We sell teaching kit to technical colleges, and several have asked for one station where students can program both air and motors. So: a training station on a wheeled bench, with a pneumatic pick-and-place arm, a two-axis stepper table, an index disc, and the kind of controls they'll meet in a factory. We'd build about 20 a year. It has to come in under 7,000 euro each for parts and labour.

The colleges already have practice blocks, 46 x 46 x 22 mm. The arm should take one from a fixed place and sort it onto either of two lanes. Allow for 0.2 kg in the gripper, at least 150 mm of sideways travel and 40 mm of lift, and a full cycle within 5 seconds. The table carries 2 kg over at least 50 x 35 mm, in steps of 0.02 mm or finer. The disc carries 0.5 kg. Teachers will want to move things about on the top. Students sit at it, so keep the top below 800 mm. They also jab at screens, so count on 50 N. The teacher wants to read the station's data without plugging in a cable.

It must roll through an 800 mm door, stand in a bay 1,300 mm long, stay under 60 kg and not rock on a bad floor. It's indoors and dry, with 230 V and 5 bar air at the wall. The stop button must cut motor power and air, and letting it go must not start anything. No live mains within reach of fingers. We have our own mills, lathes, saws, welding and assembly benches. Laser cutting, sheet work, castings, moulding, printing, plating, anodising and circuit boards come from firms nearby, and the usual automation catalogues deliver within a week.

**Design reasoning**

The loads are small: 0.2 kg in the gripper, 2 kg on the table, 0.5 kg on the disc. What shapes the station is the three places along the arm, the 0.02 mm step, the door, and students' hands. At twenty a year, tooling has little to pay for it, so I buy the drives and make mostly plates and brackets.

**A top that can be rearranged**

A 6 mm steel top of 1000 x 513 mm would weigh 24 kg, two fifths of the allowance, and every new layout would need drilling. I use aluminium profile instead: five 90 mm planks between two 30 mm rails, 3 mm left over for their width tolerance, with slots every 30 mm. The legs are 60 x 60 profile, 570 long. With castors and foot plates the top comes to 710 mm. Each castor is rated 40 kg; if an uneven floor leaves two opposite corners carrying 60 kg, each sees 30 kg. Four levelling feet then take over, and can lift the castors up to 21 mm clear.

**Three places on one air axis**

The arm needs one pick place and two drop places. An ordinary cylinder of 180 mm stroke is more than 360 mm long when out, before its ends and guides are counted. A magnetically coupled rodless cylinder fits between two end blocks, 312 mm over all. Its 16 mm bore gives 201 mm² x 0.5 MPa = 100 N.

Stopping halfway by trapping air would leave the carriage on a soft spring. A second cylinder gives a hard stop. With the same bore it would only balance the traverse, so it gets 20 mm: 314 x 0.5 = 157 N, 57 N in hand. It can push the carriage back, so the magnets must hold more than 157 N; I choose the long stack, which holds 166 N.

The carriage runs on two 12 mm hardened rods, 76 mm apart. I estimate the moving mass at 2.1 kg with the block. Half of that, 10.5 N, in the middle of a 275 mm span bends a rod by 10.5 x 275³ / (48 x 206,000 x 1,018) = 0.02 mm. The lower rod is hollow and takes air to the left end, so both air ports sit on the right block. Screws with urethane pads end the stroke, and reed switches report the three places.

A gantry would stand in the students' way, so I try one 25 mm column. Running the full 180 mm changes its bending moment by 21 N x 0.18 m = 3.8 N m. Over the 197 mm between foot and clamp that tips the arm 0.2 mrad, or 0.04 mm at the far end. The nest holds the block within 0.5 mm each way, so one column will do. Cross pins set its height and heading, and screws take out the play.

The lift is a twin-rod cylinder of 50 mm stroke, which cannot turn. Its return force is 2 x (201 - 50) x 0.5 = 151 N for about 6 N of gripper and block. The gripper presses 34 N a jaw. At a friction of 0.2, two jaws hold 13.6 N against a weight of 2 N. The open fingers clear the block by 2 mm each, from 3 mm of stroke. Lowered, their tips stand 6 mm above the pedestal and overlap the block by 13 mm.

**Fine steps without a servo**

A belt on a 20-tooth, 2 mm pulley moves 40 mm a turn, or 0.2 mm a step: ten times too coarse. A ball screw of 2 mm lead gives 0.01 mm with a 200-step motor. Two finished stages and servo drives would press hard on the cost aim, so I build the stages from catalogue screws and size 7 rails on milled bodies, and run them open loop. Strokes are 60 and 40 mm.

At 0.18 N m and 90% efficiency a screw pushes 2π x 0.18 / 0.002 x 0.9 = 510 N, far beyond what 2 kg on rails asks. The danger is the other way round. The motor's full 0.55 N m would push about 1,550 N into a stop, and the thrust bearings bear 1,040 N. The stages' drivers are therefore set to 0.6 A, where a motor stalls at about 560 N. The same motor does all three axes, which keeps one spare on the shelf.

With the table fully left and 2 kg on its very edge, the load sits 74 mm from the lower stage's middle. Its rails are 44 mm apart, so one runner takes 20 x (74 + 22) / 44 = 44 N from it, against a rating of 1,370 N. Along the rails it tips a stage by at most 20 N x 47.5 mm = 0.95 N m; two such runners bear over 8 N m. Rails lie against milled edges and dowels set the stages square, so assembly needs no measuring table.

The disc sits straight on its motor's shaft. Even with the load at the rim, disc and load together have about 0.0013 kg m², so 0.27 N m has plenty to spare. The motor's bearings also take about 6 N along the shaft and 5 N x 48 mm = 0.24 N m of tilt; its data sheet must allow that.

**Processes for twenty a year**

Most plates and blocks are milled from 6061, with the bores that must line up cut in one set-up. Chutes, the carriage's covers and the bearing retainers are laser-cut stainless; the chutes are also bent. The panel is 4 mm laser-cut 5052. The screen housing would suit a mould, but twenty a year won't pay for one, so it is sintered in PA12 with heat-set inserts. It stands on a 35 x 2 mm steel pole. A 50 N push at the top of the glass, 456 mm up, gives 22.8 N m on 1,619 mm³: 14 MPa, against a yield of 235 MPa.

**Power, air and the stop**

The mains cord runs through a clamp to a shrouded protector and on in a sheathed lead to a supply with closed terminals. The 24 V loads are 1.8 A always on and 2.4 A switched, 4.2 A from a 4.5 A supply. These are estimates, so they must be measured with all motors running. The stop button drops a relay that feeds the drivers, the valves and a dump valve, which shuts the air off and vents it. The start button must reset the relay, and a further press starts the cycle. PLC and touch screen stay alive, so students can see what happened. A small board reads the PLC over RS-485 and sends the data by Wi-Fi.

Seated students can reach the arm and the stages, and a stage pushes with up to 560 N. Guarding is missed so far: before release a clear guard must enclose both, with its door switch in the stop relay's circuit and the two buttons outside. Its panels, its door, the ways for tubes and cables and its price have to be worked out.

Tubes and leads for the lift and gripper arch over in a spiral wrap to behind the back plate, then go down beside the column. Wires run in slotted ducts round the panel.

**Putting it together**

The frame goes first, then planks and slot nuts, then the air service unit. Base, column, pedestal, chutes and valves follow, then the table from the bottom up. Each nut block is tightened last, so that it takes its line from the screw. The arm is built aside and lowered onto the column's pin; the panel is fitted out aside too. For service, the arm lifts off its column once its clamp is slackened and its tubes and leads are freed.

**Check against the brief**

- Gripper 0.2 kg, table 2 kg: met by the sums above. Disc 0.5 kg: not shown until its motor's bearings are checked.
- Arm travel: met, 180 mm for 150 and 50 mm for 40. At the left lane the block lands 5 mm off the chute's middle, with 2 mm left to the lip.
- Cycle within 5 s: two traverses at 250 mm/s, four lift strokes at 150 mm/s and the gripping add up to about 3 s before valve delays. To be tested once the throttles are set.
- Table step: met, 0.01 mm for 0.02.
- Table travel: met as drawn, 56 x 36 mm for 50 x 35. The pads leave 60 x 40 mm. Limit sensors that trip 3.5 mm before each end would leave the short axis 33 mm, 2 too few, so they sit 1.5 mm further out and trip at 2 mm: 40 - 2 x 2 = 36 mm. That is only 1 mm to spare, so the points where they trip are to be measured, and the flags narrowed if it is lost.
- Rearranging the top: met, by slots over the whole top, though the panel and its ducts cover the right 560 mm, and the arm and the stages can shift only inside the guard.
- Top below 800 mm: met, 710 on castors and at most 731 on the feet.
- Door: met, about 575 of 800 mm with the castors turned any way.
- Bay: met, 1,142 of 1,300 mm. The middle stop overhangs the bench's left end by 91 mm and can be knocked there. That is the price of a stop in line with the carriage. The guard must cover this end too; the bay leaves 158 mm for it.
- Uneven floor: met, by the levelling feet, which make up 21 mm.
- Under 60 kg: my budget is 47 kg, though the parts add up nearer 54. Both pass without the guard, which may add 6 kg at most; with it the limit isn't shown until its weight is worked out. To be weighed.
- Screen push: met at the pole; the printed housing is to be tested.
- Stop function and covered mains: laid out as asked, to be tested on each station. With the air vented, a gripper without a spring could let go of its block. It takes 2 / (2 x 0.2) = 5 N a jaw to keep it, so the gripper has a closing spring of 10 N a jaw. Without current, the valves of lift and gripper rest on "up" and "closed". Holding the lift up without air is missed: it can sink. Before a station goes out, a spring that still pulls 1.5 x 6 = 9 N with the lift raised must hold it up; the spring's anchors and its room over the 50 mm stroke have to be worked out.
- 230 V and 5 bar: met. The 108 W supply sits behind a 3 A protector, and at the pressure switch's 4 bar the lift still pulls 121 N.
- Cable-free data: to be tested in a classroom.
- Cost: not costed. Parts, labour and the guard have to be added up against the 7,000 euro before release. Own stages, open-loop motors, one motor type and no tooling serve it.

Three more weak spots stay open. The magnets hold only 9 N more than the middle stop pushes, so a hard blow might part them; at 4.5 bar it would push only 141 N, which is to be tried. A stepper that loses steps doesn't know until it is homed again, so the PLC must home the axes after every reset. The stages have no covers, so chips and drinks must stay away; the guard needs a roof against them. The screen's cut-out is to be checked against the unit before frames are ordered. The model lacks the guard with its door switch and the lift's spring.

design.py (build123d, millimetres) builds the pieces and their assembly, and ends with product, the parts list, where each made piece names the folder of its shop programs. Its other words: bodies: what moves as one, the first standing still; joins: how the copies of a body hold; joints: a tree, each at 0 in the pose drawn; after: joints that move first; loose: taken away before the rest moves; stops: copies that meet at the end of a range; couples: gears, screws, belts and cables; cables: drawn only; order: each copy with the way it comes from, and how far; show: about six seconds of the product at work; yearly: how many are made in a year; spec: the ratings, loads, sizes and flows of such a product; turn: leaves its place by turning; drives: what moves each axis; tools: tool points with their payload; unit: two parts of one bought reducer or screw. Part 1 of 5:

FILE: design.py
"""Cartesian training station: a pneumatic pick-and-place arm, a two-axis stepper table, an index disc and their controls on a wheeled bench."""

import math
from functools import cache

from build123d import *


# Places are given from the bench top: x from its middle, y from its front edge, h above it.
UP, DOWN, RIGHT, LEFT, BACK, FRONT = (0, 0, 1), (0, 0, -1), (1, 0, 0), (-1, 0, 0), (0, 1, 0), (0, -1, 0)
LOW, HIGH = (Align.CENTER, Align.CENTER, Align.MIN), (Align.CENTER, Align.CENTER, Align.MAX)
CUT = Mode.SUBTRACT

# Metric screws: pitch, clearance hole, counterbore, cap head and key
PITCH = {2: 0.4, 3: 0.5, 4: 0.7, 5: 0.8, 6: 1, 8: 1.25, 10: 1.5}
TAP_DRILL = {2: 1.6, 3: 2.5, 4: 3.3, 5: 4.2, 6: 5, 8: 6.8, 10: 8.5}
CLEAR = {2: 2.4, 3: 3.4, 4: 4.5, 5: 5.5, 6: 6.6, 8: 9}
SINK = {2: 4.3, 3: 6.2, 4: 7.8, 5: 9.5, 6: 11}
CAP_HEAD = {2: 3.8, 3: 5.5, 4: 7, 5: 8.5, 6: 10}
BUTTON_HEAD = {3: 5.7, 4: 7.6, 6: 10.5, 8: 14}
KEY = {2: 1.5, 3: 2.5, 4: 3, 5: 4, 6: 5, 8: 6}
LEAD_IN, EDGE_BREAK = 0.5, 0.2
G18, G18_PITCH = 9.728, 0.907  # G1/8 air port

# Dowels, m6: each is pressed into a reamed hole of one piece and slides in a hole of the next that is reamed oversize
DOWEL_PLAY, REAM_STOCK, REAM_RUN_OUT = 0.02, 0.2, 1.5

# Castor
STEM_CASTOR_D = 50  # wheel diameter
STEM_CASTOR_W = 18  # tread width
STEM_CASTOR_H = 70  # height from the floor to the head's top
STEM_CASTOR_OFF = 22  # axle's distance from the swivel axis
STEM_CASTOR_HEAD = 36  # swivel head diameter
STEM_CASTOR_CUP = 4  # height of the head's fixed cup
STEM_CASTOR_T = 2  # sheet thickness of the fork
STEM_CASTOR_KING = 12  # diameter of the king pin
STEM_CASTOR_STEM = 10  # stem diameter, 0 for a bolt hole
STEM_CASTOR_STEML = 15  # stem length above the head, 0 for a bolt hole
STEM_CASTOR_PITCH = 1.5  # thread pitch, 0 for a plain stem or a bolt hole
STEM_CASTOR_HOLE = 0  # bolt hole through the head, 0 for a stem
STEM_CASTOR_HUB = 22  # room between the fork's legs, the hub's length
STEM_CASTOR_AXLE = 6  # axle diameter
STEM_CASTOR_BRAKE = 1  # 1 with a brake pedal, 0 without
STEM_CASTOR_REACH = 59.0  # farthest reach behind the swivel axis: the wheel or the pedal

# Circlip, DIN 471
EXTERNAL_CIRCLIP_T = 0.7  # ring thickness
EXTERNAL_CIRCLIP_LUG = 2.7  # height of the lugs, across the ring
EXTERNAL_CIRCLIP_B = 1.3  # ring's width opposite the gap
EXTERNAL_CIRCLIP_HOLE = 1.2  # plier holes
EXTERNAL_CIRCLIP_WIDE = 2.4  # width of a lug, along the ring
EXTERNAL_CIRCLIP_GROOVE = 5.7  # groove diameter
EXTERNAL_CIRCLIP_GAP = 1.5  # gap between the lugs, fitted

# Bench, of 30-series profile with 8 mm slots
BENCH_W, BENCH_D = 1000, 513  # five planks leave 3 at the rear rail, for the 0.4 by which each may be wider
CELL, SLOT, LIP, SLOT_ROOM, SLOT_DEEP, CORE = 30, 8.2, 2.1, 16.5, 9, 6.8
LEG, LEG_L, PLANK_W = 60, 570, 90
FOOT_T, FOOT_L, LEVELLER_X, LEVELLER_LIFT = 10, 118, 72, 8  # foot plate
LEVELLER_H, LEVELLER_THREAD = 101, 80  # the stud still fills the plate with the castors 21 off the floor
TOP = STEM_CASTOR_H + FOOT_T + LEG_L + 2 * CELL
END_THREAD, KEY_HOLE = 22, 6.5  # M8 in the cores, and the holes through which a key reaches the screws
LEG_X, LOW_ROW = (BENCH_W - LEG) / 2, 45
BEARER_L, BEARER_XS = BENCH_D - 2 * CELL, (-485, 0, 485)
SIDE_RAIL_L, CROSS_RAIL_L = BENCH_D - 2 * LEG, BENCH_W - 2 * LEG
PLANK_YS = [CELL + PLANK_W * (k + 0.5) for k in range(5)]
UPPER_KEY_XS = (-473, 0, 473)
LEG_KEY_XS = [s * LEG_X + d for s in (-1, 1) for d in (-CELL / 2, CELL / 2)]
CAP_T, WASHER_D, WASHER_T, PLANK_HOLE = 3, 17, 3, 10  # the washers bridge the bearers' slots, and the holes let each plank shift by 2
CONNECTOR_L, CONNECTOR_W, CONNECTOR_T, CONNECTOR_BOLT = 25, 13, 3, 16  # in the slots where a low rail meets a leg
COVER_STRIP_L, COVER_STRIP_X, COVER_STRIP_Y = 165, -262, 225  # shuts the slot where the blocks land
LINK_L, LINK_W, LINK_T, LINK_X, LINK_PITCH = 72, 20, 5, 515, 42
LEG_PAD_L, LEG_PAD_W, LEG_PAD_X, LEG_PAD_H = 36, 16, 463, -101  # hook-and-loop pad on the front right leg

# Arm base, column, pedestal and chutes
BASE_L, BASE_W, BASE_T, BASE_X, BASE_Y = 300, 204, 10, -225, 365
BASE_BOLTS = [(x, y) for x in (-363, -180) for y in (285, 435)]
COLUMN_D, COLUMN_L, COLUMN_X, COLUMN_Y = 25, 385, -128, 400
FLANGE_D, FLANGE_T, BOSS_D, BOSS_H, FLANGE_BOLT, BOSS_SCREW_ZS = 96, 10, 48, 54, 26, (22, 42)
CLAMP_W, CLAMP_D, CLAMP_T, CLAMP_H, CLAMP_SLIT = 80, 53, 50, 286, 2
CLAMP_BOLTS, PINCH_Y, PINCH_Z, PINCH_SEAT = [(x, z) for x in (-32, 32) for z in (-17, 17)], 20, 13, 15
PIN_D, PIN_L, PIN_SLOT, FOOT_PIN_Z = 6, 35, 6.05, 6  # two cross pins in the column set the arm's heading and height
COLUMN_PIN_ZS = (FOOT_PIN_Z, CLAMP_H - CLAMP_T / 2 + PIN_D / 2 - BASE_T)
SPARE_CLAMP_X = -261
TOOL_Y, PICK_X = 306, -123
PART, PART_H, PART_R = 46, 22, 4
PEDESTAL_L, PEDESTAL_W, PEDESTAL_H, PEDESTAL_BOLT, PEDESTAL_SINK, NEST, NEST_DEEP, NEST_R = 74, 54, 50, 30.5, 8.5, 47, 3, 3.5
HOLLOW_L, HOLLOW_W, HOLLOW_H, HOLLOW_R = 48, 44, 40, 8.5  # under the pedestal
CHUTE_W, CHUTE_RUN, CHUTE_SLOPE, CHUTE_T, CHUTE_R, CHUTE_XS, CHUTE_Y = 62, 86, 30, 1, 1, (-308, -216), 263
CHUTE_LIP, CHUTE_LIP_L, CHUTE_FOOT, CHUTE_BOLT = 6, 76, 18, 18
CHUTE_WEB = CHUTE_W - 2 * (CHUTE_R + CHUTE_T)
CHUTE_LEG_Y = CHUTE_RUN * math.cos(math.radians(CHUTE_SLOPE)) + CHUTE_R * (1 + math.sin(math.radians(CHUTE_SLOPE)))
CHUTE_LEG_TOP = CHUTE_RUN * math.sin(math.radians(CHUTE_SLOPE)) - CHUTE_R * math.cos(math.radians(CHUTE_SLOPE))
CHUTE_BOLT_Y = CHUTE_LEG_Y + CHUTE_FOOT - 6

# Traverse: a magnetically coupled rodless cylinder between two guide rods
PLATE_L, PLATE_H, PLATE_T, PLATE_X, PLATE_Y, PLATE_Z = 360, 140, 10, -229, 365, 287
PLATE_CORNER = 0.5
AXIS_Y, AXIS_H, ROD_D, ROD_Z, ROD_BORE = 347, 295, 12, 38, 6
SPAN, LEFT_FACE, BLOCK_D, BLOCK_H, LEFT_T, RIGHT_T = 275, -348, 36, 116, 22, 15
RIGHT_FACE = LEFT_FACE + SPAN
SEAT_DEEP, TUBE_D, TUBE_BORE, SPIGOT_D, BLOCK_BOLT_Z, LEFT_BOLT_X = 9.5, 17.3, 16, 16, 19, -9
ROD_L, TUBE_L = SPAN + 2 * SEAT_DEEP - 0.5, SPAN + 2 * SEAT_DEEP - 1.5  # nothing bottoms in the seats, even if the tube comes 1 longer
RING_CORD, RING_GROOVE_DEEP, RING_GROOVE_W, RING_LAND = 1.5, 1.2, 2, 3  # radial O-rings, squeezed 20% in a groove filled to 74%
ROD_RING, TUBE_RING, AIRWAY, AIRWAY_X = 9.5, 13.5, 2.5, -17
BLOCK_DOWEL_D, BLOCK_DOWEL_L, BLOCK_DOWEL_Z = 4, 12, 50
STOP_Y, STOP_Z, STOP_L, STOP_HEAD_D, STOP_HEAD_T, STOP_PAD, STOP_RECESS = -12, 29, 40, 8, 2, 4, 4
CARRIAGE_X, CARRIAGE_L, CARRIAGE_FRONT, CARRIAGE_BACK, COVER_T, COVER_BOLT_Z = -172, 78, -22, 16, 2, 21
CARRIAGE_HALF = CARRIAGE_L / 2 + COVER_T
TRAVERSE = (PICK_X - CARRIAGE_X - 180, PICK_X - CARRIAGE_X)
BUSH_D, BUSH_L, SLEEVE_D, ROD_PASS, TUBE_PASS, MAGNET_D, MAGNET_T = 21, 30, 28, 14, 20, 6.1, 3
PISTON_STACK_L = 44  # the piston's magnets, which hold more than the middle stop pushes
SPACER_L, SPACER_BORE = CARRIAGE_L - 2 * BUSH_L, 16
LIFT_PLATE_T, LIFT_PLATE_BOLTS = 8, [(x, z) for x in (-24, 24) for z in (-49, 49)]
SWITCH_RAIL_H, SWITCH_RAIL_T, SWITCH_RAIL_Z, SWITCH_GROOVE_Z, SWITCH_BOLTS = 16, 8, 227, 4, [(-125, -4), (125, -4)]
GROOVE_W, GROOVE_NECK, GROOVE_LIP, GROOVE_DEEP, REED_L, REED_SCREW_X = 4.2, 3.1, 1, 4, 22, -7  # for the reed switches
REED_OFFSET = 6  # a reed closes beside the carriage's magnet, so each lies this far beyond its station

# Middle stop
MID_X, MID_Y, MID_H, MID_STROKE = -382, 318, 302, 100
HEAD_L, HEAD_D, HEAD_H, HEAD_BOLT_X, HEAD_BOLT_Z, HEAD_PORT_X = 28, 26, 36, -13, 12, -23
BARREL_D, BARREL_L, END_CAP_D, END_CAP_L = 21.5, 131, 26, 24
MID_GUIDE_L, MID_PISTON_L = 33, 20  # the rod's guide and the piston, whose magnet stops under a band switch at each end
SPACER_D = PLATE_Y - MID_Y - HEAD_D / 2
TIP_D, TIP_L, TIP_GAP, TIP_THREAD = 14, 22, 5, 14
BAND_XS, BAND_SWITCH_W, BAND_TOP = (-523, -428), 9, 24

# Lift and gripper; heights count from the underside of the lift's body
LIFT_H, LIFT_W, LIFT_T, LIFT_L, LIFT_STROKE, LIFT_ROD_X = 238, 60, 22, 100, 50, 13
LIFT_BOLTS, LIFT_PORT_ZS, LIFT_GROOVE_X = [(0, 72), (0, 34), (-26, 52), (26, 52)], (90, 20), 24
YOKE_TOP, YOKE_T, YOKE_D, YOKE_BOLTS = -4, 12, 26, [(-24, -9.5), (24, 9.5)]
LIFT_ROD_THREAD = 10  # M5, in the yoke
ADAPTER_L, ADAPTER_D, ADAPTER_T, GRIPPER_BOLT_X = 62, 30, 10, 10
GRIPPER_TOP = YOKE_TOP - YOKE_T - ADAPTER_T
GRIPPER_W, GRIPPER_D, GRIPPER_L, GUIDE_W, GUIDE_D, GUIDE_T, GRIPPER_PORT_ZS = 34, 22, 56, 60, 11, 10, (-8, -26)
JAW_STROKE, JAW_W, JAW_L, JAW_BOLT_Z, PINION_D = 3, 8, 13, -7, 4
FINGER_T, FINGER_W, FINGER_L, FINGER_GROOVE, FINGER_DROP = 11, 14, 28, 2, 2
FINGER_LEAD_IN = 1.5
FINGER_GROOVE_W = JAW_W + 0.1  # takes the widest jaw, with the anodising
GRIP_GAP = 2  # each finger meets the block with 1 of its stroke to spare
FINGER_X = PART / 2 + GRIP_GAP
JAW_X, JAW_TOP = FINGER_X + FINGER_GROOVE, GRIPPER_TOP - GRIPPER_L - GUIDE_T

# Valves
MANIFOLD_L, MANIFOLD_D, MANIFOLD_T, MANIFOLD_X, MANIFOLD_Y = 100, 60, 24, -426, 427
MANIFOLD_BOLTS, EXHAUST_YS, AIR_PORT_Z = [(-43, -22), (43, 8)], (-10, 21), 16
VALVE_PITCH, VALVE_H, VALVE_LOW, VALVE_PORT_YS, VALVE_BOLTS = 15, 34, 22, (-14, 0), [(-3, -26), (3, 15)]
VALVE_XS = [(k - 2) * VALVE_PITCH for k in range(5)]
VALVE_THREADS = [(mid + x, y) for mid in VALVE_XS for x, y in VALVE_BOLTS]
TIE_XS, TIE_Y = (-292, -216), 448

# Air service unit, on the rear left leg under the top; the air runs through it from right to left
SERVICE_H, SERVICE_STANDOFF, SERVICE_BOLT_Z, SERVICE_PLATE_T, SERVICE_SPACER, SERVICE_BORE = -170, 30, 35, 4, 14, 6
REGULATOR_W, BOWL_DROP, DUMP_L, DUMP_H, ELBOW_Z, ELBOW_REACH = 40, 88, 50, 50, 14, 21
BOWL_THREAD, BOWL_NECK = 33, 7
REGULATOR_X, DUMP_X = (SERVICE_SPACER + REGULATOR_W) / 2, -(SERVICE_SPACER + DUMP_L) / 2

# Stages. Each counts from its motor's face, with the slide toward -x
MOTOR_S, MOTOR_L, MOTOR_BOLT, MOTOR_PILOT, SHAFT_D, SHAFT_L = 42.3, 48, 15.5, 22, 5, 15  # NEMA 17
STAGE_W, FLOOR_T, WALL_H, CHANNEL, SCREW_Z, FLOOR_X = 54, 9, 25, 32, 21.5, -28
LOWER_STROKE, UPPER_STROKE, HOME = 60, 40, 5
BRACKET_L, BRACKET_H, MOTOR_FLANGE_T, MOTOR_FLANGE_H, WINDOW_END, WINDOW_W, WINDOW_R = 44, 32, 6, 43, -30, 38, 5.5
BRACKET_BOLTS, BRACKET_SINK, RETAINER_BOLT_Y, RETAINER_D, RETAINER_EAR, RETAINER_T = [(-37, -20), (-37, 20)], 6.4, 11.5, 20, 8, 3
BEARING_BORE, BEARING_D, BEARING_T, BEARING_RING = 6, 13, 5, 8.2  # 686, floating at the far end
THRUST_D, THRUST_T, THRUST_RING, THRUST_PASS = 17, 6, 9.5, 14  # 706 angular contact, a matched pair at the motor
BEARING_PROUD = 0.4  # of the fixed pair over its seat, so that the retainer clamps the outer rings of the narrowest pair
FIXED_X = -BRACKET_L - BEARING_PROUD
COLLAR_L, LOCK_NUT_T, COUPLING_X, COUPLING_L, COUPLING_D = 3, 3, -7, 18, 16
BALL_D, BALL_LEAD, BALL_NUT_D, BALL_FLANGE_T = 8, 2, 14, 4
BALL_BOLTS = [(10.5 * math.cos(math.radians(a)), 10.5 * math.sin(math.radians(a))) for a in (30, 150, 210, 330)]
RAIL_Y, RAIL_W, RAIL_H, RAIL_PITCH, RUNNER_L, RUNNER_W, RUNNER_H, BUMPER_T, BUMPER_Y, BUMPER_Z = 22, 7, 4.8, 15, 31, 17, 8, 2, 16, 29
RAIL_EDGE_Y, RAIL_EDGE_H, TABLE_EDGE_Y, TABLE_EDGE_H = RAIL_Y - RAIL_W / 2, 1, RAIL_Y + RUNNER_W / 2, 1.5  # reference edges for both rails and for the master runner
STAGE_DOWEL_D, STAGE_DOWEL_L, BRACKET_DOWELS, END_DOWELS, TABLE_DOWELS = 3, 10, [(-37, -13), (-37, 13)], [(-12, 4.5), (12, 4.5)], [(-21, -22.5), (21, 22.5)]
RUNNER_X, RUNNER_BOLTS = -(BRACKET_L + BUMPER_T + HOME + RUNNER_L / 2), [(x, y) for x in (-6.5, 6.5) for y in (-6, 6)]
TABLE_L, TABLE_W, TABLE_T, TABLE_X, TABLE_Z = 78, 76, 8, -58, WALL_H + RUNNER_H
TABLE_GRID = [(x, y) for x in (-30, 12, 30) for y in (-30, -15, 0, 15, 30)]
TABLE_CORNERS = [(x, y) for x in (-30, 30) for y in (-30, 30)]
NUT_BLOCK_X, NUT_BLOCK_L, NUT_BLOCK_W, NUT_BLOCK_LOW, NUT_BOLT_X, NUT_BOLT_Y = -75, 18, 26, 10, -60.5, 9.5
END_PLATE_T, END_PLATE_CORNER, END_BOLT_Y, END_BOLT_Z = 8, 6, 21, 10
FLAG_X, FLAG_BOLT, FLAG_T, FLAG_DROP, SENSOR_BOLT, SENSOR_Z = -4, 5, 1, 18, 8, 12
XY_X, XY_Y, XY_BASE_L, XY_BASE_W, XY_BASE_T, XY_BASE_Y = -414, 188, 220, 96, 8, 147
XY_BOLTS = [(x, y) for x in (-38, 38) for y in (75 - XY_BASE_Y, 225 - XY_BASE_Y)]
CROSS_W, CROSS_D, CROSS_T, CROSS_OFFSET = 86, 88, 8, -5

# Index disc
DISC_D, DISC_T, DISC_X, DISC_Y, DISC_PILOT, HUB_D, HUB_L, HUB_Z, HUB_BOLT_R, HUB_SCREW_Z = 96, 6, -212, 98, 1, 22, 10, 7, 6.5, 4
ANGLE_W, ANGLE_H, ANGLE_T, ANGLE_L, ANGLE_X, ANGLE_BOLTS = 35, 55, 6, 70, -26, [(21, DISC_Y - y) for y in (75, 105)]
SHELF_T, SHELF_END, SHELF_BOLT_Y, PROX_Y, PROX_BOLT = 6, 24, 27, 16, 12

# Buttons, in 22.3 holes
BOX, BOX_BASE_H, BOX_LID_H, BOX_WALL, BOX_POST, BOX_BOLT, BOX_GLAND_Z, BUTTON_HOLE, LID_SINK = 70, 32, 28, 3, 27, 26, 18, 22.3, 4.5

# Control panel
DUCT, DUCT_WALL, DUCT_PITCH, DUCT_SLOT, DUCT_L, SIDE_DUCT_L, PANEL_X = 30, 1.5, 8.5, 3.5, 500, 480, 219
SIDE_DUCT_Y, DUCT_YS, DUCT_BOLT_X, SIDE_DUCT_BOLTS = 245, (15, 465), 210, (-200, 190)
CORNER_YS, PLC_GAP_Y, FIELD_GAP_Y, STOP_GAP_Y, HOSE_GAP_Y, LINK_GAP_Y = (15.5, 466), 92, 160, 228, 304.5, 126  # where cables cross the side ducts' walls
POLE_GAP_X, CORD_X, CORD_D, CORD_H, MAINS_LEAD_D = 261.5, 321, 7, 13, 5.2
CORD_CLAMP_Y, CORD_CLAMP_L, CORD_CLAMP_W, CORD_BAR_T, CORD_BOLT_X, CORD_RIB = 441, 26, 12, 7.5, 8.5, 0.6
PANEL_L, PANEL_D, PANEL_T, PANEL_Y, NOTCH = 496, 416, 4, 240, (182, 284, 348)
PANEL_BOLTS = [(20, 45), (320, 45), (20, 285), (322, 225), (300, 435), (456, 435)]
STRIP_POLES, STRIP_PITCH, STRIP_X, STRIP_YS, STRIP_BOLT_X, STRIP_EAR = 30, 10, 146, (70, 121, 197), 156, 6.5
STANDOFF_L, STANDOFF_THREAD, GUARD_T = 40, 10, 3
TERMINAL_GUARD, TERMINAL_POSTS = (134, 150, 326, 260), [(x, y) for x in (-16, 284) for y in (45, 255)]
SUPPLY_GUARD, SUPPLY_POSTS = (393, 312, 140, 172), [(x, y) for x in (334, 452) for y in (255, 375)]
SUPPLY_X, SUPPLY_Y, SUPPLY_L, SUPPLY_W, SUPPLY_H, SUPPLY_FOOT, SUPPLY_BOLTS = 393, 304, 129, 97, 30, 2.5, [(58, 40), (-59.5, -44)]
SUPPLY_CASE_END, MAINS_COVER_H, MAINS_ENTRY_X, MAINS_ENTRY_Z = SUPPLY_L / 2 - 17, 35, 56, 29.5
DIN_X, DIN_W, DIN_H, DIN_RAILS = 399, 35, 7.5, [(126, 176, (-81, 69)), (422, 48, (-17, 13))]  # top-hat rail 35 x 7.5: middle, length, screws
PLC_L, PLC_W, PLC_H, PLC_Y, PLC_WIRE_Z, PLC_POLES, PLC_PITCH, SERIAL_W, SERIAL_H = 150, 90, 87, 117, 68, 18, 7.6, 18, 78
PLC_PORT_XS, BREAKER_Y, RELAY_Y, MODULE_H, MODULE_ROWS = (-33, -10), 410, 432, 54, (24, 33)
DRIVER_W, DRIVER_D, DRIVER_H, DRIVER_XS, DRIVER_Y, DRIVER_BOLT_Y, DRIVER_FOOT = 56, 104, 105, (6, 76, 146), 384, 57, 2.5

# Screen, monitoring box and tower light
POLE_D, POLE_WALL, POLE_X, POLE_Y, POLE_H, POLE_FLANGE_D, POLE_FLANGE_T, POLE_BOLT_R = 35, 2, 231, 405, 314, 88, 6, 30
HOUSING_W, HOUSING_H, HOUSING_D, HOUSING_WALL, HOUSING_R, HOUSING_X, FRAME_D, PAD_T = 265, 185, 80, 3, 7, 262, 15, 9
HOUSING_BOLTS, CABLE_WAY_X, CABLE_WAY_Y = [(x, z) for x in (-124.5, 124.5) for z in (-84.5, 84.5)], 286, 425
FRAME_HOLE, FRAME_SINK_D, FRAME_SINK = 4.8, 8, 6  # M4: ISO 273 coarse and DIN 974, since frame and housing shrink differently
BEZEL_W, BEZEL_H, BEZEL_T, GLASS_W, GLASS_H, SCREEN_W, SCREEN_H, SCREEN_D = 230, 172, 6, 172, 100, 214, 158, 36
CLIP_Y, CLIP_Z, CLIP_SCREW_X = 10, 45, 6
SEAM_Y, SEAM_W, SEAM_DEEP = -5, 1, 0.6
INSERT_L, INSERT_HOLE = 8, {4: 5.6, 6: 8}  # the makers' holes for heat-set inserts that are knurled 6.3 and 8.7
PORT_ZS, PORT_Y, SIDE_GLAND_Z = (20, -17), 8, -44
PORT_BOLT, PORT_CUT_OUT, PORT_REAR, PORT_SHELL, JACK_H = 12.5, (20.5, 11.4), (19.3, 10.7), (16.9, 8.4), 5  # D-sub 9, IEC 60807-3 shell E
MONITOR_H, MONITOR_W, MONITOR_D, MONITOR_LID, MONITOR_WALL, MONITOR_BOLT = 130, 80, 35, 18, 2.5, 30
MONITOR_POSTS = [(x, y) for x in (-33, 33) for y in (-58, 58)]
BOARD_W, BOARD_L, BOARD_T, BOARD_Z, BOARD_BOLTS = 56, 96, 1.6, 9, [(x, y) for x in (-24, 24) for y in (-43, 43)]
CONVERTER_L, CONVERTER_H, CONVERTER_T, CONVERTER_Z, MAINS_PLUG = 68, 34, 16, 243, (400, 545, -TOP)
CONVERTER_TIE_W, CONVERTER_TIE_T, CONVERTER_TIE_H = 3.6, 1.2, CONVERTER_Z - 8  # under the converter's leads
BUNDLE_X, BUNDLE_Y, BUNDLE_R, BUNDLE_TIE = -149, 409, 13, (-153, 413, 90)  # tubes and leads beside the column, and their middle where they are tied to it
POLE_CORDS, POLE_CORD_R, POLE_TIE_H = (48, 34, 20), 20, 42  # angles at which three cables lie on the pole
TOWER_X, TOWER_Y, TOWER_D, TOWER_STEM, TOWER_BASE, TIER, TOWER_CAP = -84, BENCH_D - CELL / 2, 46, 262, 60, 65, 13
TOWER_SPIGOT, TOWER_TIE = 10, 10  # thread lengths of the stem and of the tie bolt in the base

BENCH = Pos(0, 0, TOP)


def at(x, y, z, way=UP, nose=None):
    """A place whose z points that way, and whose x toward nose."""
    return Plane((x, y, z), x_dir=nose or (BACK if way[0] else RIGHT), z_dir=way).location


def spot(place, x=0, y=0, z=0):
    return tuple((place * Pos(x, y, z)).position)


def square(half):
    return [(x, y) for x in (-half, half) for y in (-half, half)]


def stage_end(stroke):
    """Where a stage's body ends."""
    return -(BRACKET_L + 2 * BUMPER_T + RUNNER_L + stroke)


def rail_bolts(stroke):
    return [-BRACKET_L - 7.5 - RAIL_PITCH * k for k in range((stroke + RUNNER_L - 10) // RAIL_PITCH + 1)]


def floor_bolts(stroke):
    return [(x, y) for x in (-54, -52 - stroke) for y in (-8, 8)]


def floor_dowels(stroke):
    return [(-50, 0), (-56 - stroke, 0)]


def sensor_xs(stroke):
    """The flag, 5 wide, trips each sensor 2 before the stroke's end."""
    return TABLE_X + FLAG_X + HOME + 0.5, TABLE_X + FLAG_X + HOME - 0.5 - stroke


# Features, used inside a piece's builder. Holes start at the current places and go down their z.


def block(x0, x1, y0, y1, z0, z1, mode=Mode.ADD):
    with Locations(((x0 + x1) / 2, (y0 + y1) / 2, (z0 + z1) / 2)):
        Box(abs(x1 - x0), abs(y1 - y0), abs(z1 - z0), mode=mode)


def rod(d, z0, z1, mode=Mode.ADD):
    with Locations((0, 0, (z0 + z1) / 2)):
        Cylinder(d / 2, abs(z1 - z0), mode=mode)


def hexagon(flats, z0, z1, mode=Mode.ADD):
    add(extrude(Pos(0, 0, z0) * Face(Wire.make_polygon([(flats / math.sqrt(3) * math.cos(k * math.pi / 3), flats / math.sqrt(3) * math.sin(k * math.pi / 3), 0) for k in range(6)])), z1 - z0, dir=UP, mode=Mode.PRIVATE), mode=mode)


def turned(*outline, mode=Mode.ADD):
    """The (radius, z) outline revolved about z."""
    add(Solid.revolve(Face(Wire.make_polygon([(r, 0, z) for r, z in outline])), 360, Axis.Z), mode=mode)


def drilled(d, depth):
    rod(d, -depth, 0, CUT)


def tapped(m, depth):
    """A blind thread, with its core hole two pitches deeper."""
    drilled(m, depth)
    drilled(TAP_DRILL[m], depth + 2 * PITCH[m])


def reamed(d, depth):
    """A blind dowel hole, with its pilot drilled deeper."""
    drilled(d, depth)
    drilled(round(d) - REAM_STOCK, depth + REAM_RUN_OUT)


def counterbored(m, depth, sink):
    drilled(CLEAR[m], depth)
    drilled(SINK[m], sink)


def countersunk(m, depth):
    drilled(CLEAR[m], depth)
    turned((0, 0), (1.12 * m, 0), (0, -1.12 * m), mode=CUT)


def seat(d, depth):
    """A fitting bore with a lead-in."""
    turned((0, 0), (d / 2 + LEAD_IN, 0), (d / 2, -LEAD_IN), (d / 2, -depth), (0, -depth), mode=CUT)


def ring_grooves(d, length):
    """An O-ring's groove near each end of a shaft along z."""
    r = d / 2 - RING_GROOVE_DEEP
    for z in (RING_LAND, length - RING_LAND - RING_GROOVE_W):
        turned((r, z), (d, z), (d, z + RING_GROOVE_W), (r, z + RING_GROOVE_W), mode=CUT)


def dee(size, z0, z1, grow=0, mode=Mode.ADD):
    """A D-sub's outline: its ends lean 10 degrees."""
    r, lean = 2.5, math.radians(10)
    x, y = size[0] / 2 - r, size[1] / 2 - r
    short = x - 2 * y * math.tan(lean)
    outline = Wire.make_polygon([(-short, -y, z0), (short, -y, z0), (x, y, z0), (-x, y, z0)]).offset_2d(r + grow)
    add(extrude(Face(outline), z1 - z0, dir=UP, mode=Mode.PRIVATE), mode=mode)


def switch_groove(length):
    """A T-slot along x, sunk from the current places."""
    block(-length / 2, length / 2, -GROOVE_NECK / 2, GROOVE_NECK / 2, -GROOVE_LIP, 0, CUT)
    block(-length / 2, length / 2, -GROOVE_W / 2, GROOVE_W / 2, -GROOVE_DEEP, -GROOVE_LIP, CUT)


def profile_section(w, h):
    """30-series section: a slot in each 30 of each face, a core in each cell, and a void between cells."""
    slot = [(SLOT / 2, 0), (SLOT / 2, -LIP), (SLOT_ROOM / 2, -LIP), (SLOT_ROOM / 2, -5), (SLOT_ROOM / 2 - 4, -SLOT_DEEP)]
    with BuildSketch() as section:
        RectangleRounded(w, h, 2)
        for angle, along, reach in ((0, w, h / 2), (90, h, w / 2), (180, w, h / 2), (270, h, w / 2)):
            with Locations([Rot(0, 0, angle) * Pos(s - along / 2, reach) for s in range(CELL // 2, along, CELL)]):
                Polygon(*slot[::-1], *[(-x, y) for x, y in slot], align=None, mode=CUT)
            void = [(9.5, reach - 10.5), (4.75, reach - 5.7), (4.75, reach - 2)]
            void += [(-x, y) for x, y in void[::-1]]
            if angle < 180 and along > CELL:
                with Locations([Rot(0, 0, angle) * Pos(s - along / 2, 0) for s in range(CELL, along, CELL)]):
                    Polygon(*void, *[(-x, -y) for x, y in void], align=None, mode=CUT)
        with GridLocations(CELL, CELL, w // CELL, h // CELL):
            Circle(CORE / 2, mode=CUT)
    return section.sketch


# Bench


def leg_threads():
    return [at(x, -CELL / 2, LEG_L) for x in (-CELL / 2, CELL / 2)] + [at(x, y, 0, DOWN) for x, y in square(CELL / 2)]


def leg_key_holes(rear):
    return [at(x, -LEG / 2, LOW_ROW, FRONT) for x in (-CELL / 2, CELL / 2)] + [at(LEG / 2, y, LOW_ROW, RIGHT) for y in (-CELL / 2, CELL / 2) if rear]


@cache
def make_leg(rear=False):
    with BuildPart() as leg:
        extrude(profile_section(LEG, LEG), LEG_L)
        with Locations(leg_threads()):
            drilled(8, END_THREAD)
        with Locations(leg_key_holes(rear)):
            drilled(KEY_HOLE, LEG)
    return leg.part


def end_threads(length, cores):
    return [at(s * length / 2, y, z, (s, 0, 0)) for s in (-1, 1) for y, z in cores]


LOW_RAIL_CORES = [(y, LOW_ROW - LEG / 2) for y in (-CELL / 2, CELL / 2)]


@cache
def make_low_rail(length):
    with BuildPart() as rail:
        extrude(Plane.YZ * profile_section(LEG, LEG), length / 2, both=True)
        with Locations(end_threads(length, LOW_RAIL_CORES)):
            drilled(8, END_THREAD)
    return rail.part


STUD_HOLES = [at(s * (LEG_X - LEVELLER_X), 0, -LEG / 2, DOWN) for s in (-1, 1)]


@cache
def make_cross_rail():
    with BuildPart() as rail:
        add(make_low_rail(CROSS_RAIL_L))
        with Locations(STUD_HOLES):
            drilled(CLEAR[8], SLOT_DEEP)  # the rear levelling feet's studs rise into its hollow
    return rail.part


LONG_RAIL_CROSS_HOLES = [at(x, -CELL / 2, z, FRONT) for xs, z in ((BEARER_XS, -CELL / 2), (UPPER_KEY_XS, CELL / 2)) for x in xs]
LONG_RAIL_UPRIGHT_HOLES = [at(x, 0, CELL) for x in LEG_KEY_XS]


@cache
def make_long_rail():
    with BuildPart() as rail:
        extrude(Plane.YZ * profile_section(CELL, 2 * CELL), BENCH_W / 2, both=True)
        with Locations(LONG_RAIL_CROSS_HOLES):
            drilled(KEY_HOLE, CELL)
        with Locations(LONG_RAIL_UPRIGHT_HOLES):
            drilled(KEY_HOLE, 2 * CELL)
    return rail.part


BEARER_HOLES = [at(y - BENCH_D / 2, 0, CELL / 2) for y in PLANK_YS]


@cache
def make_bearer():
    with BuildPart() as bearer:
        extrude(Plane.YZ * profile_section(CELL, CELL), BEARER_L / 2, both=True)
        with Locations(end_threads(BEARER_L, [(0, 0)])):
            drilled(8, END_THREAD)
        with Locations(BEARER_HOLES):
            drilled(PLANK_HOLE, CELL)
    return bearer.part


@cache
def make_plank():
    with BuildPart() as plank:
        extrude(Plane.YZ * profile_section(PLANK_W, CELL), BENCH_W / 2, both=True)
    return plank.part


@cache
def make_foot_plate():
    with BuildPart() as plate:
        with BuildSketch(), Locations(((FOOT_L - LEG) / 2, 0)):
            RectangleRounded(FOOT_L, LEG, 4)
        extrude(amount=FOOT_T)
        with Locations([at(x, y, 0, DOWN) for x, y in square(CELL / 2)]):
            countersunk(8, FOOT_T)
        with Locations((0, 0, FOOT_T)):
            drilled(10, FOOT_T)  # M10 for the castor
        with Locations((LEVELLER_X, 0, FOOT_T)):
            drilled(8, FOOT_T)  # M8 for the levelling foot
    return plate.part


@cache
def make_link_plate():
    """Ties the bench to the next one."""
    with BuildPart() as plate:
        with BuildSketch():
            RectangleRounded(LINK_L, LINK_W, 2)
            with GridLocations(LINK_PITCH, 0, 2, 1):
                Circle(CLEAR[6] / 2, mode=CUT)
            Circle(2.5, mode=CUT)
        extrude(amount=LINK_T)
    return plate.part


# Arm


@cache
def make_arm_base():
    with BuildPart() as base:
        Box(BASE_L, BASE_W, BASE_T, align=LOW)
        with Locations((-BASE_X, -BASE_Y, BASE_T)):
            with Locations(BASE_BOLTS):
                counterbored(6, BASE_T, 6.4)
            with Locations([(COLUMN_X + x, COLUMN_Y + y) for x, y in square(FLANGE_BOLT)]):
                drilled(6, BASE_T)
            with Locations([(PICK_X + s * PEDESTAL_BOLT, TOOL_Y) for s in (-1, 1)]):
                drilled(5, BASE_T)
            with Locations([(x + s * CHUTE_BOLT, CHUTE_Y + CHUTE_BOLT_Y) for x in CHUTE_XS for s in (-1, 1)]):
                drilled(4, BASE_T)
    return base.part


@cache
def make_column_foot():
    with BuildPart() as foot:
        rod(FLANGE_D, 0, FLANGE_T)
        rod(BOSS_D, FLANGE_T, BOSS_H)
        chamfer([e for e in foot.edges().filter_by(GeomType.CIRCLE) if (round(e.radius * 2), round(e.arc_center.Z)) in ((FLANGE_D, FLANGE_T), (BOSS_D, BOSS_H))], 1)
        with Locations((0, 0, BOSS_H)):
            seat(COLUMN_D, BOSS_H)
        with Locations([(x, y, FLANGE_T) for x, y in square(FLANGE_BOLT)]):
            counterbored(6, FLANGE_T, 6.4)
        with Locations([at(0, BOSS_D / 2, z, BACK) for z in BOSS_SCREW_ZS]):
            drilled(6, BOSS_D / 2)  # M6 set screws
        with BuildSketch():
            SlotOverall(PIN_L + PIN_SLOT, PIN_SLOT)  # for the column's lower pin
        extrude(amount=FOOT_PIN_Z + PIN_D / 2 + 0.5, mode=CUT)
    return foot.part


COLUMN_PIN_HOLES = [at(COLUMN_D / 2, 0, z, RIGHT) for z in COLUMN_PIN_ZS]


@cache
def make_column():
    with BuildPart() as column:
        rod(COLUMN_D - 0.04, 0, COLUMN_L)
        chamfer(column.edges().filter_by(GeomType.CIRCLE), 1)
        with Locations(COLUMN_PIN_HOLES):
            drilled(PIN_D, COLUMN_D)  # reamed in one jig
    return column.part


@cache
def make_column_clamp():
    """Slit from the bore to the back, and drawn shut by two screws. Its groove sits on the column's upper pin."""
    front = PLATE_Y + PLATE_T - COLUMN_Y
    with BuildPart() as clamp:
        block(-CLAMP_W / 2, CLAMP_W / 2, front, front + CLAMP_D, -CLAMP_T / 2, CLAMP_T / 2)
        with Locations((0, 0, CLAMP_T / 2), at(0, 0, -CLAMP_T / 2, DOWN)):
            seat(COLUMN_D, CLAMP_T / 2)
        with Locations([at(x, front, z, FRONT) for x, z in CLAMP_BOLTS]):
            tapped(6, 15)
        with Locations([at(CLAMP_W / 2, PINCH_Y, z, RIGHT) for z in (-PINCH_Z, PINCH_Z)]):
            counterbored(6, CLAMP_W / 2, CLAMP_W / 2 - PINCH_SEAT)
            tapped(6, CLAMP_W / 2 + 17)
        block(-CLAMP_SLIT / 2, CLAMP_SLIT / 2, 0, CLAMP_D, -CLAMP_T, CLAMP_T, CUT)
        block(-CLAMP_W / 2, CLAMP_W / 2, -PIN_SLOT / 2, PIN_SLOT / 2, -CLAMP_T / 2, PIN_D - CLAMP_T / 2, CUT)
    return clamp.part


LEFT_BOLTS = [(LEFT_FACE + LEFT_BOLT_X, AXIS_H + s * BLOCK_BOLT_Z) for s in (-1, 1)]
RIGHT_BOLTS = [(RIGHT_FACE + RIGHT_T / 2, AXIS_H + s * BLOCK_BOLT_Z) for s in (-1, 1)]
BLOCK_DOWELS = [(x, AXIS_H + s * BLOCK_DOWEL_Z) for x, _ in (LEFT_BOLTS[0], RIGHT_BOLTS[0]) for s in (-1, 1)]
MID_BOLTS = [(MID_X + HEAD_BOLT_X, MID_H + s * HEAD_BOLT_Z) for s in (-1, 1)]
SWITCH_RAIL_X = LEFT_FACE + SPAN / 2


@cache
def make_back_plate():
    def front(points):
        return Locations([at(x - PLATE_X, 0, h - PLATE_Z, FRONT) for x, h in points])

    with BuildPart() as plate:
        block(-PLATE_L / 2, PLATE_L / 2, 0, PLATE_T, -PLATE_H / 2, PLATE_H / 2)
        chamfer(plate.edges().filter_by(Axis.Y), PLATE_CORNER)
        with front([(mid + x, CLAMP_H + z) for mid in (COLUMN_X, SPARE_CLAMP_X) for x, z in CLAMP_BOLTS]):
            counterbored(6, PLATE_T, 6.4)
        with front(LEFT_BOLTS + RIGHT_BOLTS + MID_BOLTS):
            drilled(5, PLATE_T)
        with front(BLOCK_DOWELS):
            drilled(BLOCK_DOWEL_D, PLATE_T)
        with front([(SWITCH_RAIL_X + x, SWITCH_RAIL_Z + z) for x, z in SWITCH_BOLTS]):
            drilled(3, PLATE_T)
        faces = plate.faces().sort_by(Axis.Y)
        chamfer(faces[0].edges() + faces[-1].edges(), EDGE_BREAK)  # rim and hole mouths
    return plate.part


def end_block(thick, bolt_x):
    """Its inner face lies on x = 0, its body toward the sign of thick. The O-rings of the tube and of the hollow lower rod seal in its seats."""
    inward = LEFT if thick > 0 else RIGHT
    block(0, thick, -BLOCK_D / 2, BLOCK_D / 2, -BLOCK_H / 2, BLOCK_H / 2)
    with Locations([at(0, 0, z, inward) for z in (-ROD_Z, ROD_Z)]):
        seat(ROD_D, SEAT_DEEP)
    with Locations(at(0, 0, 0, inward)):
        seat(SPIGOT_D, SEAT_DEEP)
    with Locations(at(0, STOP_Y, STOP_Z, inward)):
        drilled(6, abs(thick))
    with Locations([at(bolt_x, -BLOCK_D / 2, s * BLOCK_BOLT_Z, FRONT) for s in (-1, 1)]):
        counterbored(5, BLOCK_D, 9)
    with Locations([at(bolt_x, BLOCK_D / 2, s * BLOCK_DOWEL_Z, BACK) for s in (-1, 1)]):
        reamed(BLOCK_DOWEL_D + DOWEL_PLAY, BLOCK_DOWEL_L / 2 + 0.5)


@cache
def make_left_block():
    """Its drillings lead the air from the lower rod to the tube's left end."""
    with BuildPart() as left:
        end_block(-LEFT_T, LEFT_BOLT_X)
        with Locations(at(0, STOP_Y, STOP_Z, RIGHT)):
            drilled(STOP_HEAD_D + 1, STOP_RECESS)  # room for the stop screw's head
        with Locations([at(0, 0, z, RIGHT) for z in (-ROD_Z, 0)]):
            drilled(AIRWAY, 1.5 - AIRWAY_X)
        with Locations(at(AIRWAY_X, 0, -BLOCK_H / 2, DOWN)):
            drilled(TAP_DRILL[6], BLOCK_H / 2 + 1.5)
            drilled(6, 8)  # M6 plug, set in thread sealant
    return left.part


@cache
def make_right_block():
    with BuildPart() as right:
        end_block(RIGHT_T, RIGHT_T / 2)
        with Locations([at(RIGHT_T, 0, z, RIGHT) for z in (-ROD_Z, 0)]):
            drilled(5, RIGHT_T - SEAT_DEEP)  # M5 air ports
    return right.part


@cache
def make_guide_rod(hollow=False):
    with BuildPart() as guide:
        rod(ROD_D - 0.02, 0, ROD_L)
        chamfer(guide.edges().filter_by(GeomType.CIRCLE), 0.4)
        if hollow:
            rod(ROD_BORE, 0, ROD_L, CUT)
            ring_grooves(ROD_D, ROD_L)
    return guide.part


@cache
def make_carriage():
    ends = [(s * CARRIAGE_L / 2, (s, 0, 0)) for s in (-1, 1)]
    with BuildPart() as carriage:
        block(-CARRIAGE_L / 2, CARRIAGE_L / 2, CARRIAGE_FRONT, CARRIAGE_BACK, -BLOCK_H / 2, BLOCK_H / 2)
        with Locations([at(x, 0, z, way) for x, way in ends for z in (-ROD_Z, ROD_Z)]):
            seat(BUSH_D, CARRIAGE_L / 2)
        with Locations([at(x, 0, 0, way) for x, way in ends]):
            seat(SLEEVE_D + 0.5, CARRIAGE_L / 2)  # the magnet sleeve floats on the tube
        with Locations([at(x, 0, s * COVER_BOLT_Z, way) for x, way in ends for s in (-1, 1)]):
            tapped(3, 7)
        with Locations([at(x, CARRIAGE_FRONT, z, FRONT) for x, z in LIFT_PLATE_BOLTS]):
            tapped(5, 9)
        with Locations(at(0, CARRIAGE_BACK - 5, -BLOCK_H / 2, DOWN)):
            drilled(MAGNET_D, MAGNET_T)
    return carriage.part


@cache
def make_bush_spacer():
    with BuildPart() as spacer:
        rod(BUSH_D - 0.2, 0, SPACER_L)
        rod(SPACER_BORE, 0, SPACER_L, CUT)
    return spacer.part


@cache
def make_carriage_cover():
    with BuildPart() as cover:
        with BuildSketch():
            with Locations(((CARRIAGE_FRONT + CARRIAGE_BACK) / 2, 0)):
                RectangleRounded(CARRIAGE_BACK - CARRIAGE_FRONT, BLOCK_H, 1)
            Circle(TUBE_PASS / 2, mode=CUT)
            with GridLocations(0, 2 * ROD_Z, 1, 2):
                Circle(ROD_PASS / 2, mode=CUT)
            with GridLocations(0, 2 * COVER_BOLT_Z, 1, 2):
                Circle(CLEAR[3] / 2, mode=CUT)
        extrude(amount=COVER_T)
    return cover.part


@cache
def make_lift_plate():
    with BuildPart() as plate:
        block(-CARRIAGE_HALF, CARRIAGE_HALF, -LIFT_PLATE_T, 0, -BLOCK_H / 2, BLOCK_H / 2)
        with Locations([at(x, -LIFT_PLATE_T, z, FRONT) for x, z in LIFT_PLATE_BOLTS]):
            counterbored(5, LIFT_PLATE_T, 5.2)
        with Locations([at(x, -LIFT_PLATE_T, z + LIFT_H - AXIS_H, FRONT) for x, z in LIFT_BOLTS]):
            drilled(4, LIFT_PLATE_T)
    return plate.part


def switch_rail_section():
    with BuildSketch() as section:
        with Locations((-SWITCH_RAIL_T / 2, 0)):
            Rectangle(SWITCH_RAIL_T, SWITCH_RAIL_H)
        with Locations((GROOVE_LIP - SWITCH_RAIL_T, SWITCH_GROOVE_Z)):
            Rectangle(GROOVE_LIP, GROOVE_NECK, align=(Align.MAX, Align.CENTER), mode=CUT)
            Rectangle(GROOVE_DEEP - GROOVE_LIP, GROOVE_W, align=(Align.MIN, Align.CENTER), mode=CUT)
    return section.sketch


@cache
def make_switch_rail():
    with BuildPart() as rail:
        extrude(Plane.YZ * switch_rail_section(), SPAN / 2 - 0.5, both=True)
        with Locations([at(x, -SWITCH_RAIL_T, z, FRONT) for x, z in SWITCH_BOLTS]):
            drilled(CLEAR[3], SWITCH_RAIL_T)
    return rail.part


@cache
def make_stop_spacer():
    with BuildPart() as spacer:
        Box(2 * -HEAD_BOLT_X, HEAD_H, SPACER_D, align=LOW)
        with Locations([(0, s * HEAD_BOLT_Z, SPACER_D) for s in (-1, 1)]):
            drilled(CLEAR[5], SPACER_D)
    return spacer.part


@cache
def make_stop_tip():
    with BuildPart() as tip:
        rod(TIP_D, -TIP_L, 0)
        chamfer(tip.edges().filter_by(GeomType.CIRCLE), 0.5)
        tapped(6, TIP_THREAD)
    return tip.part


@cache
def make_gripper_adapter():
    with BuildPart() as adapter:
        Box(ADAPTER_L, ADAPTER_D, ADAPTER_T, align=LOW)
        with Locations([(s * GRIPPER_BOLT_X, 0, ADAPTER_T) for s in (-1, 1)], [at(x, y, 0, DOWN) for x, y in YOKE_BOLTS]):
            counterbored(4, ADAPTER_T, 4.4)
    return adapter.part


@cache
def make_finger():
    """Its groove clocks it on the jaw; the two lands beside the groove grip."""
    with BuildPart() as finger:
        block(0, FINGER_T, -FINGER_W / 2, FINGER_W / 2, -FINGER_L, 0)
        chamfer(finger.edges().filter_by(Axis.Y).group_by(Axis.Z)[0].sort_by(Axis.X)[0], FINGER_LEAD_IN)
        block(0, FINGER_GROOVE, -FINGER_GROOVE_W / 2, FINGER_GROOVE_W / 2, -FINGER_L, 0, CUT)
        with Locations(at(FINGER_T, 0, JAW_BOLT_Z + FINGER_DROP, RIGHT)):
            counterbored(3, FINGER_T, 4)
    return finger.part


@cache
def make_pedestal():
    """The nest holds the block within 0.5 each way; the open fingers clear it by 2."""
    with BuildPart() as pedestal:
        Box(PEDESTAL_L, PEDESTAL_W, PEDESTAL_H, align=LOW)
        with BuildSketch(Plane.XY.offset(PEDESTAL_H)):
            RectangleRounded(NEST, NEST, NEST_R)
        extrude(amount=-NEST_DEEP, mode=CUT)
        chamfer(pedestal.faces().sort_by(Axis.Z)[-1].inner_wires()[0].edges(), LEAD_IN)
        with BuildSketch():
            RectangleRounded(HOLLOW_L, HOLLOW_W, HOLLOW_R)
        extrude(amount=HOLLOW_H, mode=CUT)
        with Locations([(s * PEDESTAL_BOLT, 0, PEDESTAL_H) for s in (-1, 1)]):
            counterbored(5, PEDESTAL_H, PEDESTAL_SINK)
    return pedestal.part


@cache
def make_workpiece():
    with BuildPart() as part:
        with BuildSketch():
            RectangleRounded(PART, PART, PART_R)
        extrude(amount=PART_H)
    return part.part


@cache
def make_chute():
    """A slope with two lips, on a leg and a foot at its high end."""
    slope = Plane.XY.rotated((CHUTE_SLOPE, 0, 0))
    knee, outer = (CHUTE_LEG_Y - CHUTE_R, CHUTE_LEG_TOP), CHUTE_R + CHUTE_T
    with BuildPart() as chute:
        with Locations(slope.location):
            block(-CHUTE_WEB / 2, CHUTE_WEB / 2, 0, CHUTE_RUN, 0, CHUTE_T)
        with BuildSketch(Plane(slope.origin, RIGHT, slope.y_dir * -1)):
            with Locations((0, CHUTE_LIP)):
                RectangleRounded(CHUTE_W, 2 * CHUTE_LIP, outer)
                RectangleRounded(CHUTE_W - 2 * CHUTE_T, 2 * (CHUTE_LIP - CHUTE_T), CHUTE_R, mode=CUT)
                Rectangle(CHUTE_W, CHUTE_LIP, align=(Align.CENTER, Align.MIN), mode=CUT)
        extrude(amount=-CHUTE_LIP_L)
        with BuildSketch(Plane.YZ):  # leg and foot
            for centre, start, sweep in ((knee, 0, 90 + CHUTE_SLOPE), ((CHUTE_LEG_Y + outer, outer), 180, 90)):
                with BuildLine():
                    a, b = CenterArc(centre, outer, start, sweep), CenterArc(centre, CHUTE_R, start, sweep)
                    Line(a @ 0, b @ 0)
                    Line(a @ 1, b @ 1)
                make_face()
            with Locations((CHUTE_LEG_Y, outer)):
                Rectangle(CHUTE_T, CHUTE_LEG_TOP - outer, align=Align.MIN)
            with Locations((CHUTE_LEG_Y + outer, 0)):
                Rectangle(CHUTE_FOOT - outer, CHUTE_T, align=Align.MIN)
        extrude(amount=CHUTE_WEB / 2, both=True)
        with Locations([(s * CHUTE_BOLT, CHUTE_BOLT_Y, CHUTE_T) for s in (-1, 1)]):
            drilled(CLEAR[4], CHUTE_T)
    return chute.part

# Table


@cache
def make_table_base():
    with BuildPart() as base:
        Box(XY_BASE_W, XY_BASE_L, XY_BASE_T, align=LOW)
        with Locations([(x, y, XY_BASE_T) for x, y in XY_BOLTS]):
            counterbored(6, XY_BASE_T, 4)
        for d, points in ((4, floor_bolts(LOWER_STROKE)), (STAGE_DOWEL_D, floor_dowels(LOWER_STROKE))):
            with Locations([(y, x + XY_Y - TABLE_X - XY_BASE_Y, XY_BASE_T) for x, y in points]):
                drilled(d, XY_BASE_T)
    return base.part


@cache
def make_stage_body(stroke, side):
    """A channel whose walls carry the rails and whose floor runs on under the motor bracket; side is that of the sensors."""
    end = stage_end(stroke)
    with BuildPart() as body:
        block(end, FLOOR_X, -STAGE_W / 2, STAGE_W / 2, 0, FLOOR_T)
        block(end, -BRACKET_L, -STAGE_W / 2, STAGE_W / 2, FLOOR_T, WALL_H)
        block(end, -BRACKET_L, -RAIL_EDGE_Y, RAIL_EDGE_Y, WALL_H, WALL_H + RAIL_EDGE_H)
        block(end, -BRACKET_L, -CHANNEL / 2, CHANNEL / 2, FLOOR_T, WALL_H + RAIL_EDGE_H, CUT)
        with Locations([(x, y, FLOOR_T) for x, y in floor_bolts(stroke)]):
            counterbored(4, FLOOR_T, 4.2)
        with Locations([(x, y, FLOOR_T) for x, y in BRACKET_BOLTS]):
            drilled(4, FLOOR_T)
        with Locations([(x, y, FLOOR_T) for x, y in floor_dowels(stroke) + BRACKET_DOWELS]):
            drilled(STAGE_DOWEL_D + DOWEL_PLAY, FLOOR_T)
        with Locations([at(end, y, z, LEFT) for y, z in END_DOWELS]):
            reamed(STAGE_DOWEL_D + DOWEL_PLAY, STAGE_DOWEL_L / 2 + 0.5)
        with Locations([(x, s * RAIL_Y, WALL_H) for x in rail_bolts(stroke) for s in (-1, 1)]):
            tapped(2, 4.5)
        with Locations([at(end, s * END_BOLT_Y, END_BOLT_Z, LEFT) for s in (-1, 1)]):
            tapped(3, 6.5)
        with Locations([at(x + s * SENSOR_BOLT, side * STAGE_W / 2, SENSOR_Z, (0, side, 0)) for x in sensor_xs(stroke) for s in (-1, 1)]):
            tapped(3, 6)
    return body.part


@cache
def make_motor_bracket():
    """Motor flange, coupling window and the seat of the screw's two fixed bearings, in one piece."""
    with BuildPart() as bracket:
        block(-MOTOR_FLANGE_T, 0, -STAGE_W / 2, STAGE_W / 2, 0, MOTOR_FLANGE_H)
        block(-BRACKET_L, -MOTOR_FLANGE_T, -STAGE_W / 2, STAGE_W / 2, FLOOR_T, BRACKET_H)
        with BuildSketch(), Locations(((WINDOW_END - MOTOR_FLANGE_T) / 2, 0)):
            RectangleRounded(-WINDOW_END - MOTOR_FLANGE_T, WINDOW_W, WINDOW_R)
        extrude(amount=BRACKET_H, mode=CUT)
        with Locations(at(0, 0, SCREW_Z, RIGHT)):
            seat(MOTOR_PILOT + 0.1, MOTOR_FLANGE_T)
            with Locations(square(MOTOR_BOLT)):
                drilled(CLEAR[3], MOTOR_FLANGE_T)
        with Locations(at(-BRACKET_L, 0, SCREW_Z, LEFT)):
            seat(THRUST_D, 2 * THRUST_T - BEARING_PROUD)
            drilled(THRUST_PASS, BRACKET_L + WINDOW_END)
            with GridLocations(2 * RETAINER_BOLT_Y, 0, 2, 1):
                tapped(3, 8)
        with Locations([(x, y, BRACKET_H) for x, y in BRACKET_BOLTS]):
            counterbored(4, BRACKET_H - FLOOR_T, BRACKET_SINK)
        with Locations([at(x, y, FLOOR_T, DOWN) for x, y in BRACKET_DOWELS]):
            reamed(STAGE_DOWEL_D, STAGE_DOWEL_L / 2)
    return bracket.part


@cache
def make_bearing_retainer():
    with BuildPart() as retainer:
        with BuildSketch():
            a = math.degrees(math.acos((RETAINER_D - RETAINER_EAR) / 2 / RETAINER_BOLT_Y))
            with BuildLine():
                arcs = [CenterArc((RETAINER_BOLT_Y, 0), RETAINER_EAR / 2, -a, 2 * a), CenterArc((0, 0), RETAINER_D / 2, a, 180 - 2 * a),
                        CenterArc((-RETAINER_BOLT_Y, 0), RETAINER_EAR / 2, 180 - a, 2 * a), CenterArc((0, 0), RETAINER_D / 2, 180 + a, 180 - 2 * a)]
                for first, second in zip(arcs, arcs[1:] + arcs[:1]):
                    Line(first @ 1, second @ 0)
            make_face()
            Circle(THRUST_PASS / 2, mode=CUT)
            with GridLocations(2 * RETAINER_BOLT_Y, 0, 2, 1):
                Circle(CLEAR[3] / 2, mode=CUT)
        extrude(amount=RETAINER_T)
    return retainer.part


@cache
def make_bearing_collar():
    with BuildPart() as collar:
        rod(BEARING_RING, 0, COLLAR_L)
        rod(BEARING_BORE + 0.1, 0, COLLAR_L, CUT)
    return collar.part


@cache
def make_end_plate():
    with BuildPart() as plate:
        block(-STAGE_W / 2, STAGE_W / 2, 0, BRACKET_H, 0, END_PLATE_T)
        chamfer(plate.edges().filter_by(Axis.Z).group_by(Axis.Y)[-1], END_PLATE_CORNER)
        with Locations((0, SCREW_Z, END_PLATE_T), at(0, SCREW_Z, 0, DOWN)):
            seat(BEARING_D, END_PLATE_T / 2)  # the bearing floats in it
        with Locations([(s * END_BOLT_Y, END_BOLT_Z, END_PLATE_T) for s in (-1, 1)]):
            counterbored(3, END_PLATE_T, 3.2)
        with Locations([at(x, y, 0, DOWN) for x, y in END_DOWELS]):
            reamed(STAGE_DOWEL_D, STAGE_DOWEL_L / 2)
    return plate.part


@cache
def make_nut_block():
    top = TABLE_Z - SCREW_Z
    with BuildPart() as holder:
        block(0, NUT_BLOCK_L, -NUT_BLOCK_W / 2, NUT_BLOCK_W / 2, -NUT_BLOCK_LOW, top)
        with Locations(at(0, 0, 0, LEFT)):
            seat(BALL_NUT_D, NUT_BLOCK_L)
            with Locations(BALL_BOLTS):
                tapped(3, 7)
        with Locations([(NUT_BOLT_X - NUT_BLOCK_X, s * NUT_BOLT_Y, top) for s in (-1, 1)]):
            tapped(3, 6.5)
    return holder.part


TABLE_RUNNER_BOLTS = [(RUNNER_X - TABLE_X + x, s * RAIL_Y + y) for s in (-1, 1) for x, y in RUNNER_BOLTS]
TABLE_NUT_BOLTS = [(NUT_BOLT_X - TABLE_X, s * NUT_BOLT_Y) for s in (-1, 1)]


@cache
def make_stage_table():
    with BuildPart() as table:
        block(-TABLE_L / 2, TABLE_L / 2, -TABLE_W / 2, TABLE_W / 2, -TABLE_EDGE_H, TABLE_T)
        chamfer(table.edges().filter_by(Axis.Z), 1)
        block(-TABLE_L / 2, TABLE_L / 2, -TABLE_W / 2, TABLE_EDGE_Y, -TABLE_EDGE_H, 0, CUT)
        with Locations((0, 0, TABLE_T)):
            with Locations(TABLE_GRID):
                drilled(4, TABLE_T + TABLE_EDGE_H)
            with Locations(TABLE_DOWELS):
                drilled(STAGE_DOWEL_D + DOWEL_PLAY, TABLE_T)
            with Locations(TABLE_RUNNER_BOLTS):
                counterbored(2, TABLE_T, 4)
            with Locations(TABLE_NUT_BOLTS):
                counterbored(3, TABLE_T, 3.2)
        with Locations([at(FLAG_X + x, s * TABLE_W / 2, TABLE_T / 2, (0, s, 0)) for s in (-1, 1) for x in (-FLAG_BOLT, FLAG_BOLT)]):
            tapped(3, 5)
    return table.part


@cache
def make_flag():
    with BuildPart() as flag:
        with BuildSketch():
            RectangleRounded(2 * FLAG_BOLT + 8, TABLE_T, 1)
            Rectangle(5, FLAG_DROP, align=(Align.CENTER, Align.MAX))
            with GridLocations(2 * FLAG_BOLT, 0, 2, 1):
                Circle(CLEAR[3] / 2, mode=CUT)
        extrude(amount=FLAG_T)
    return flag.part
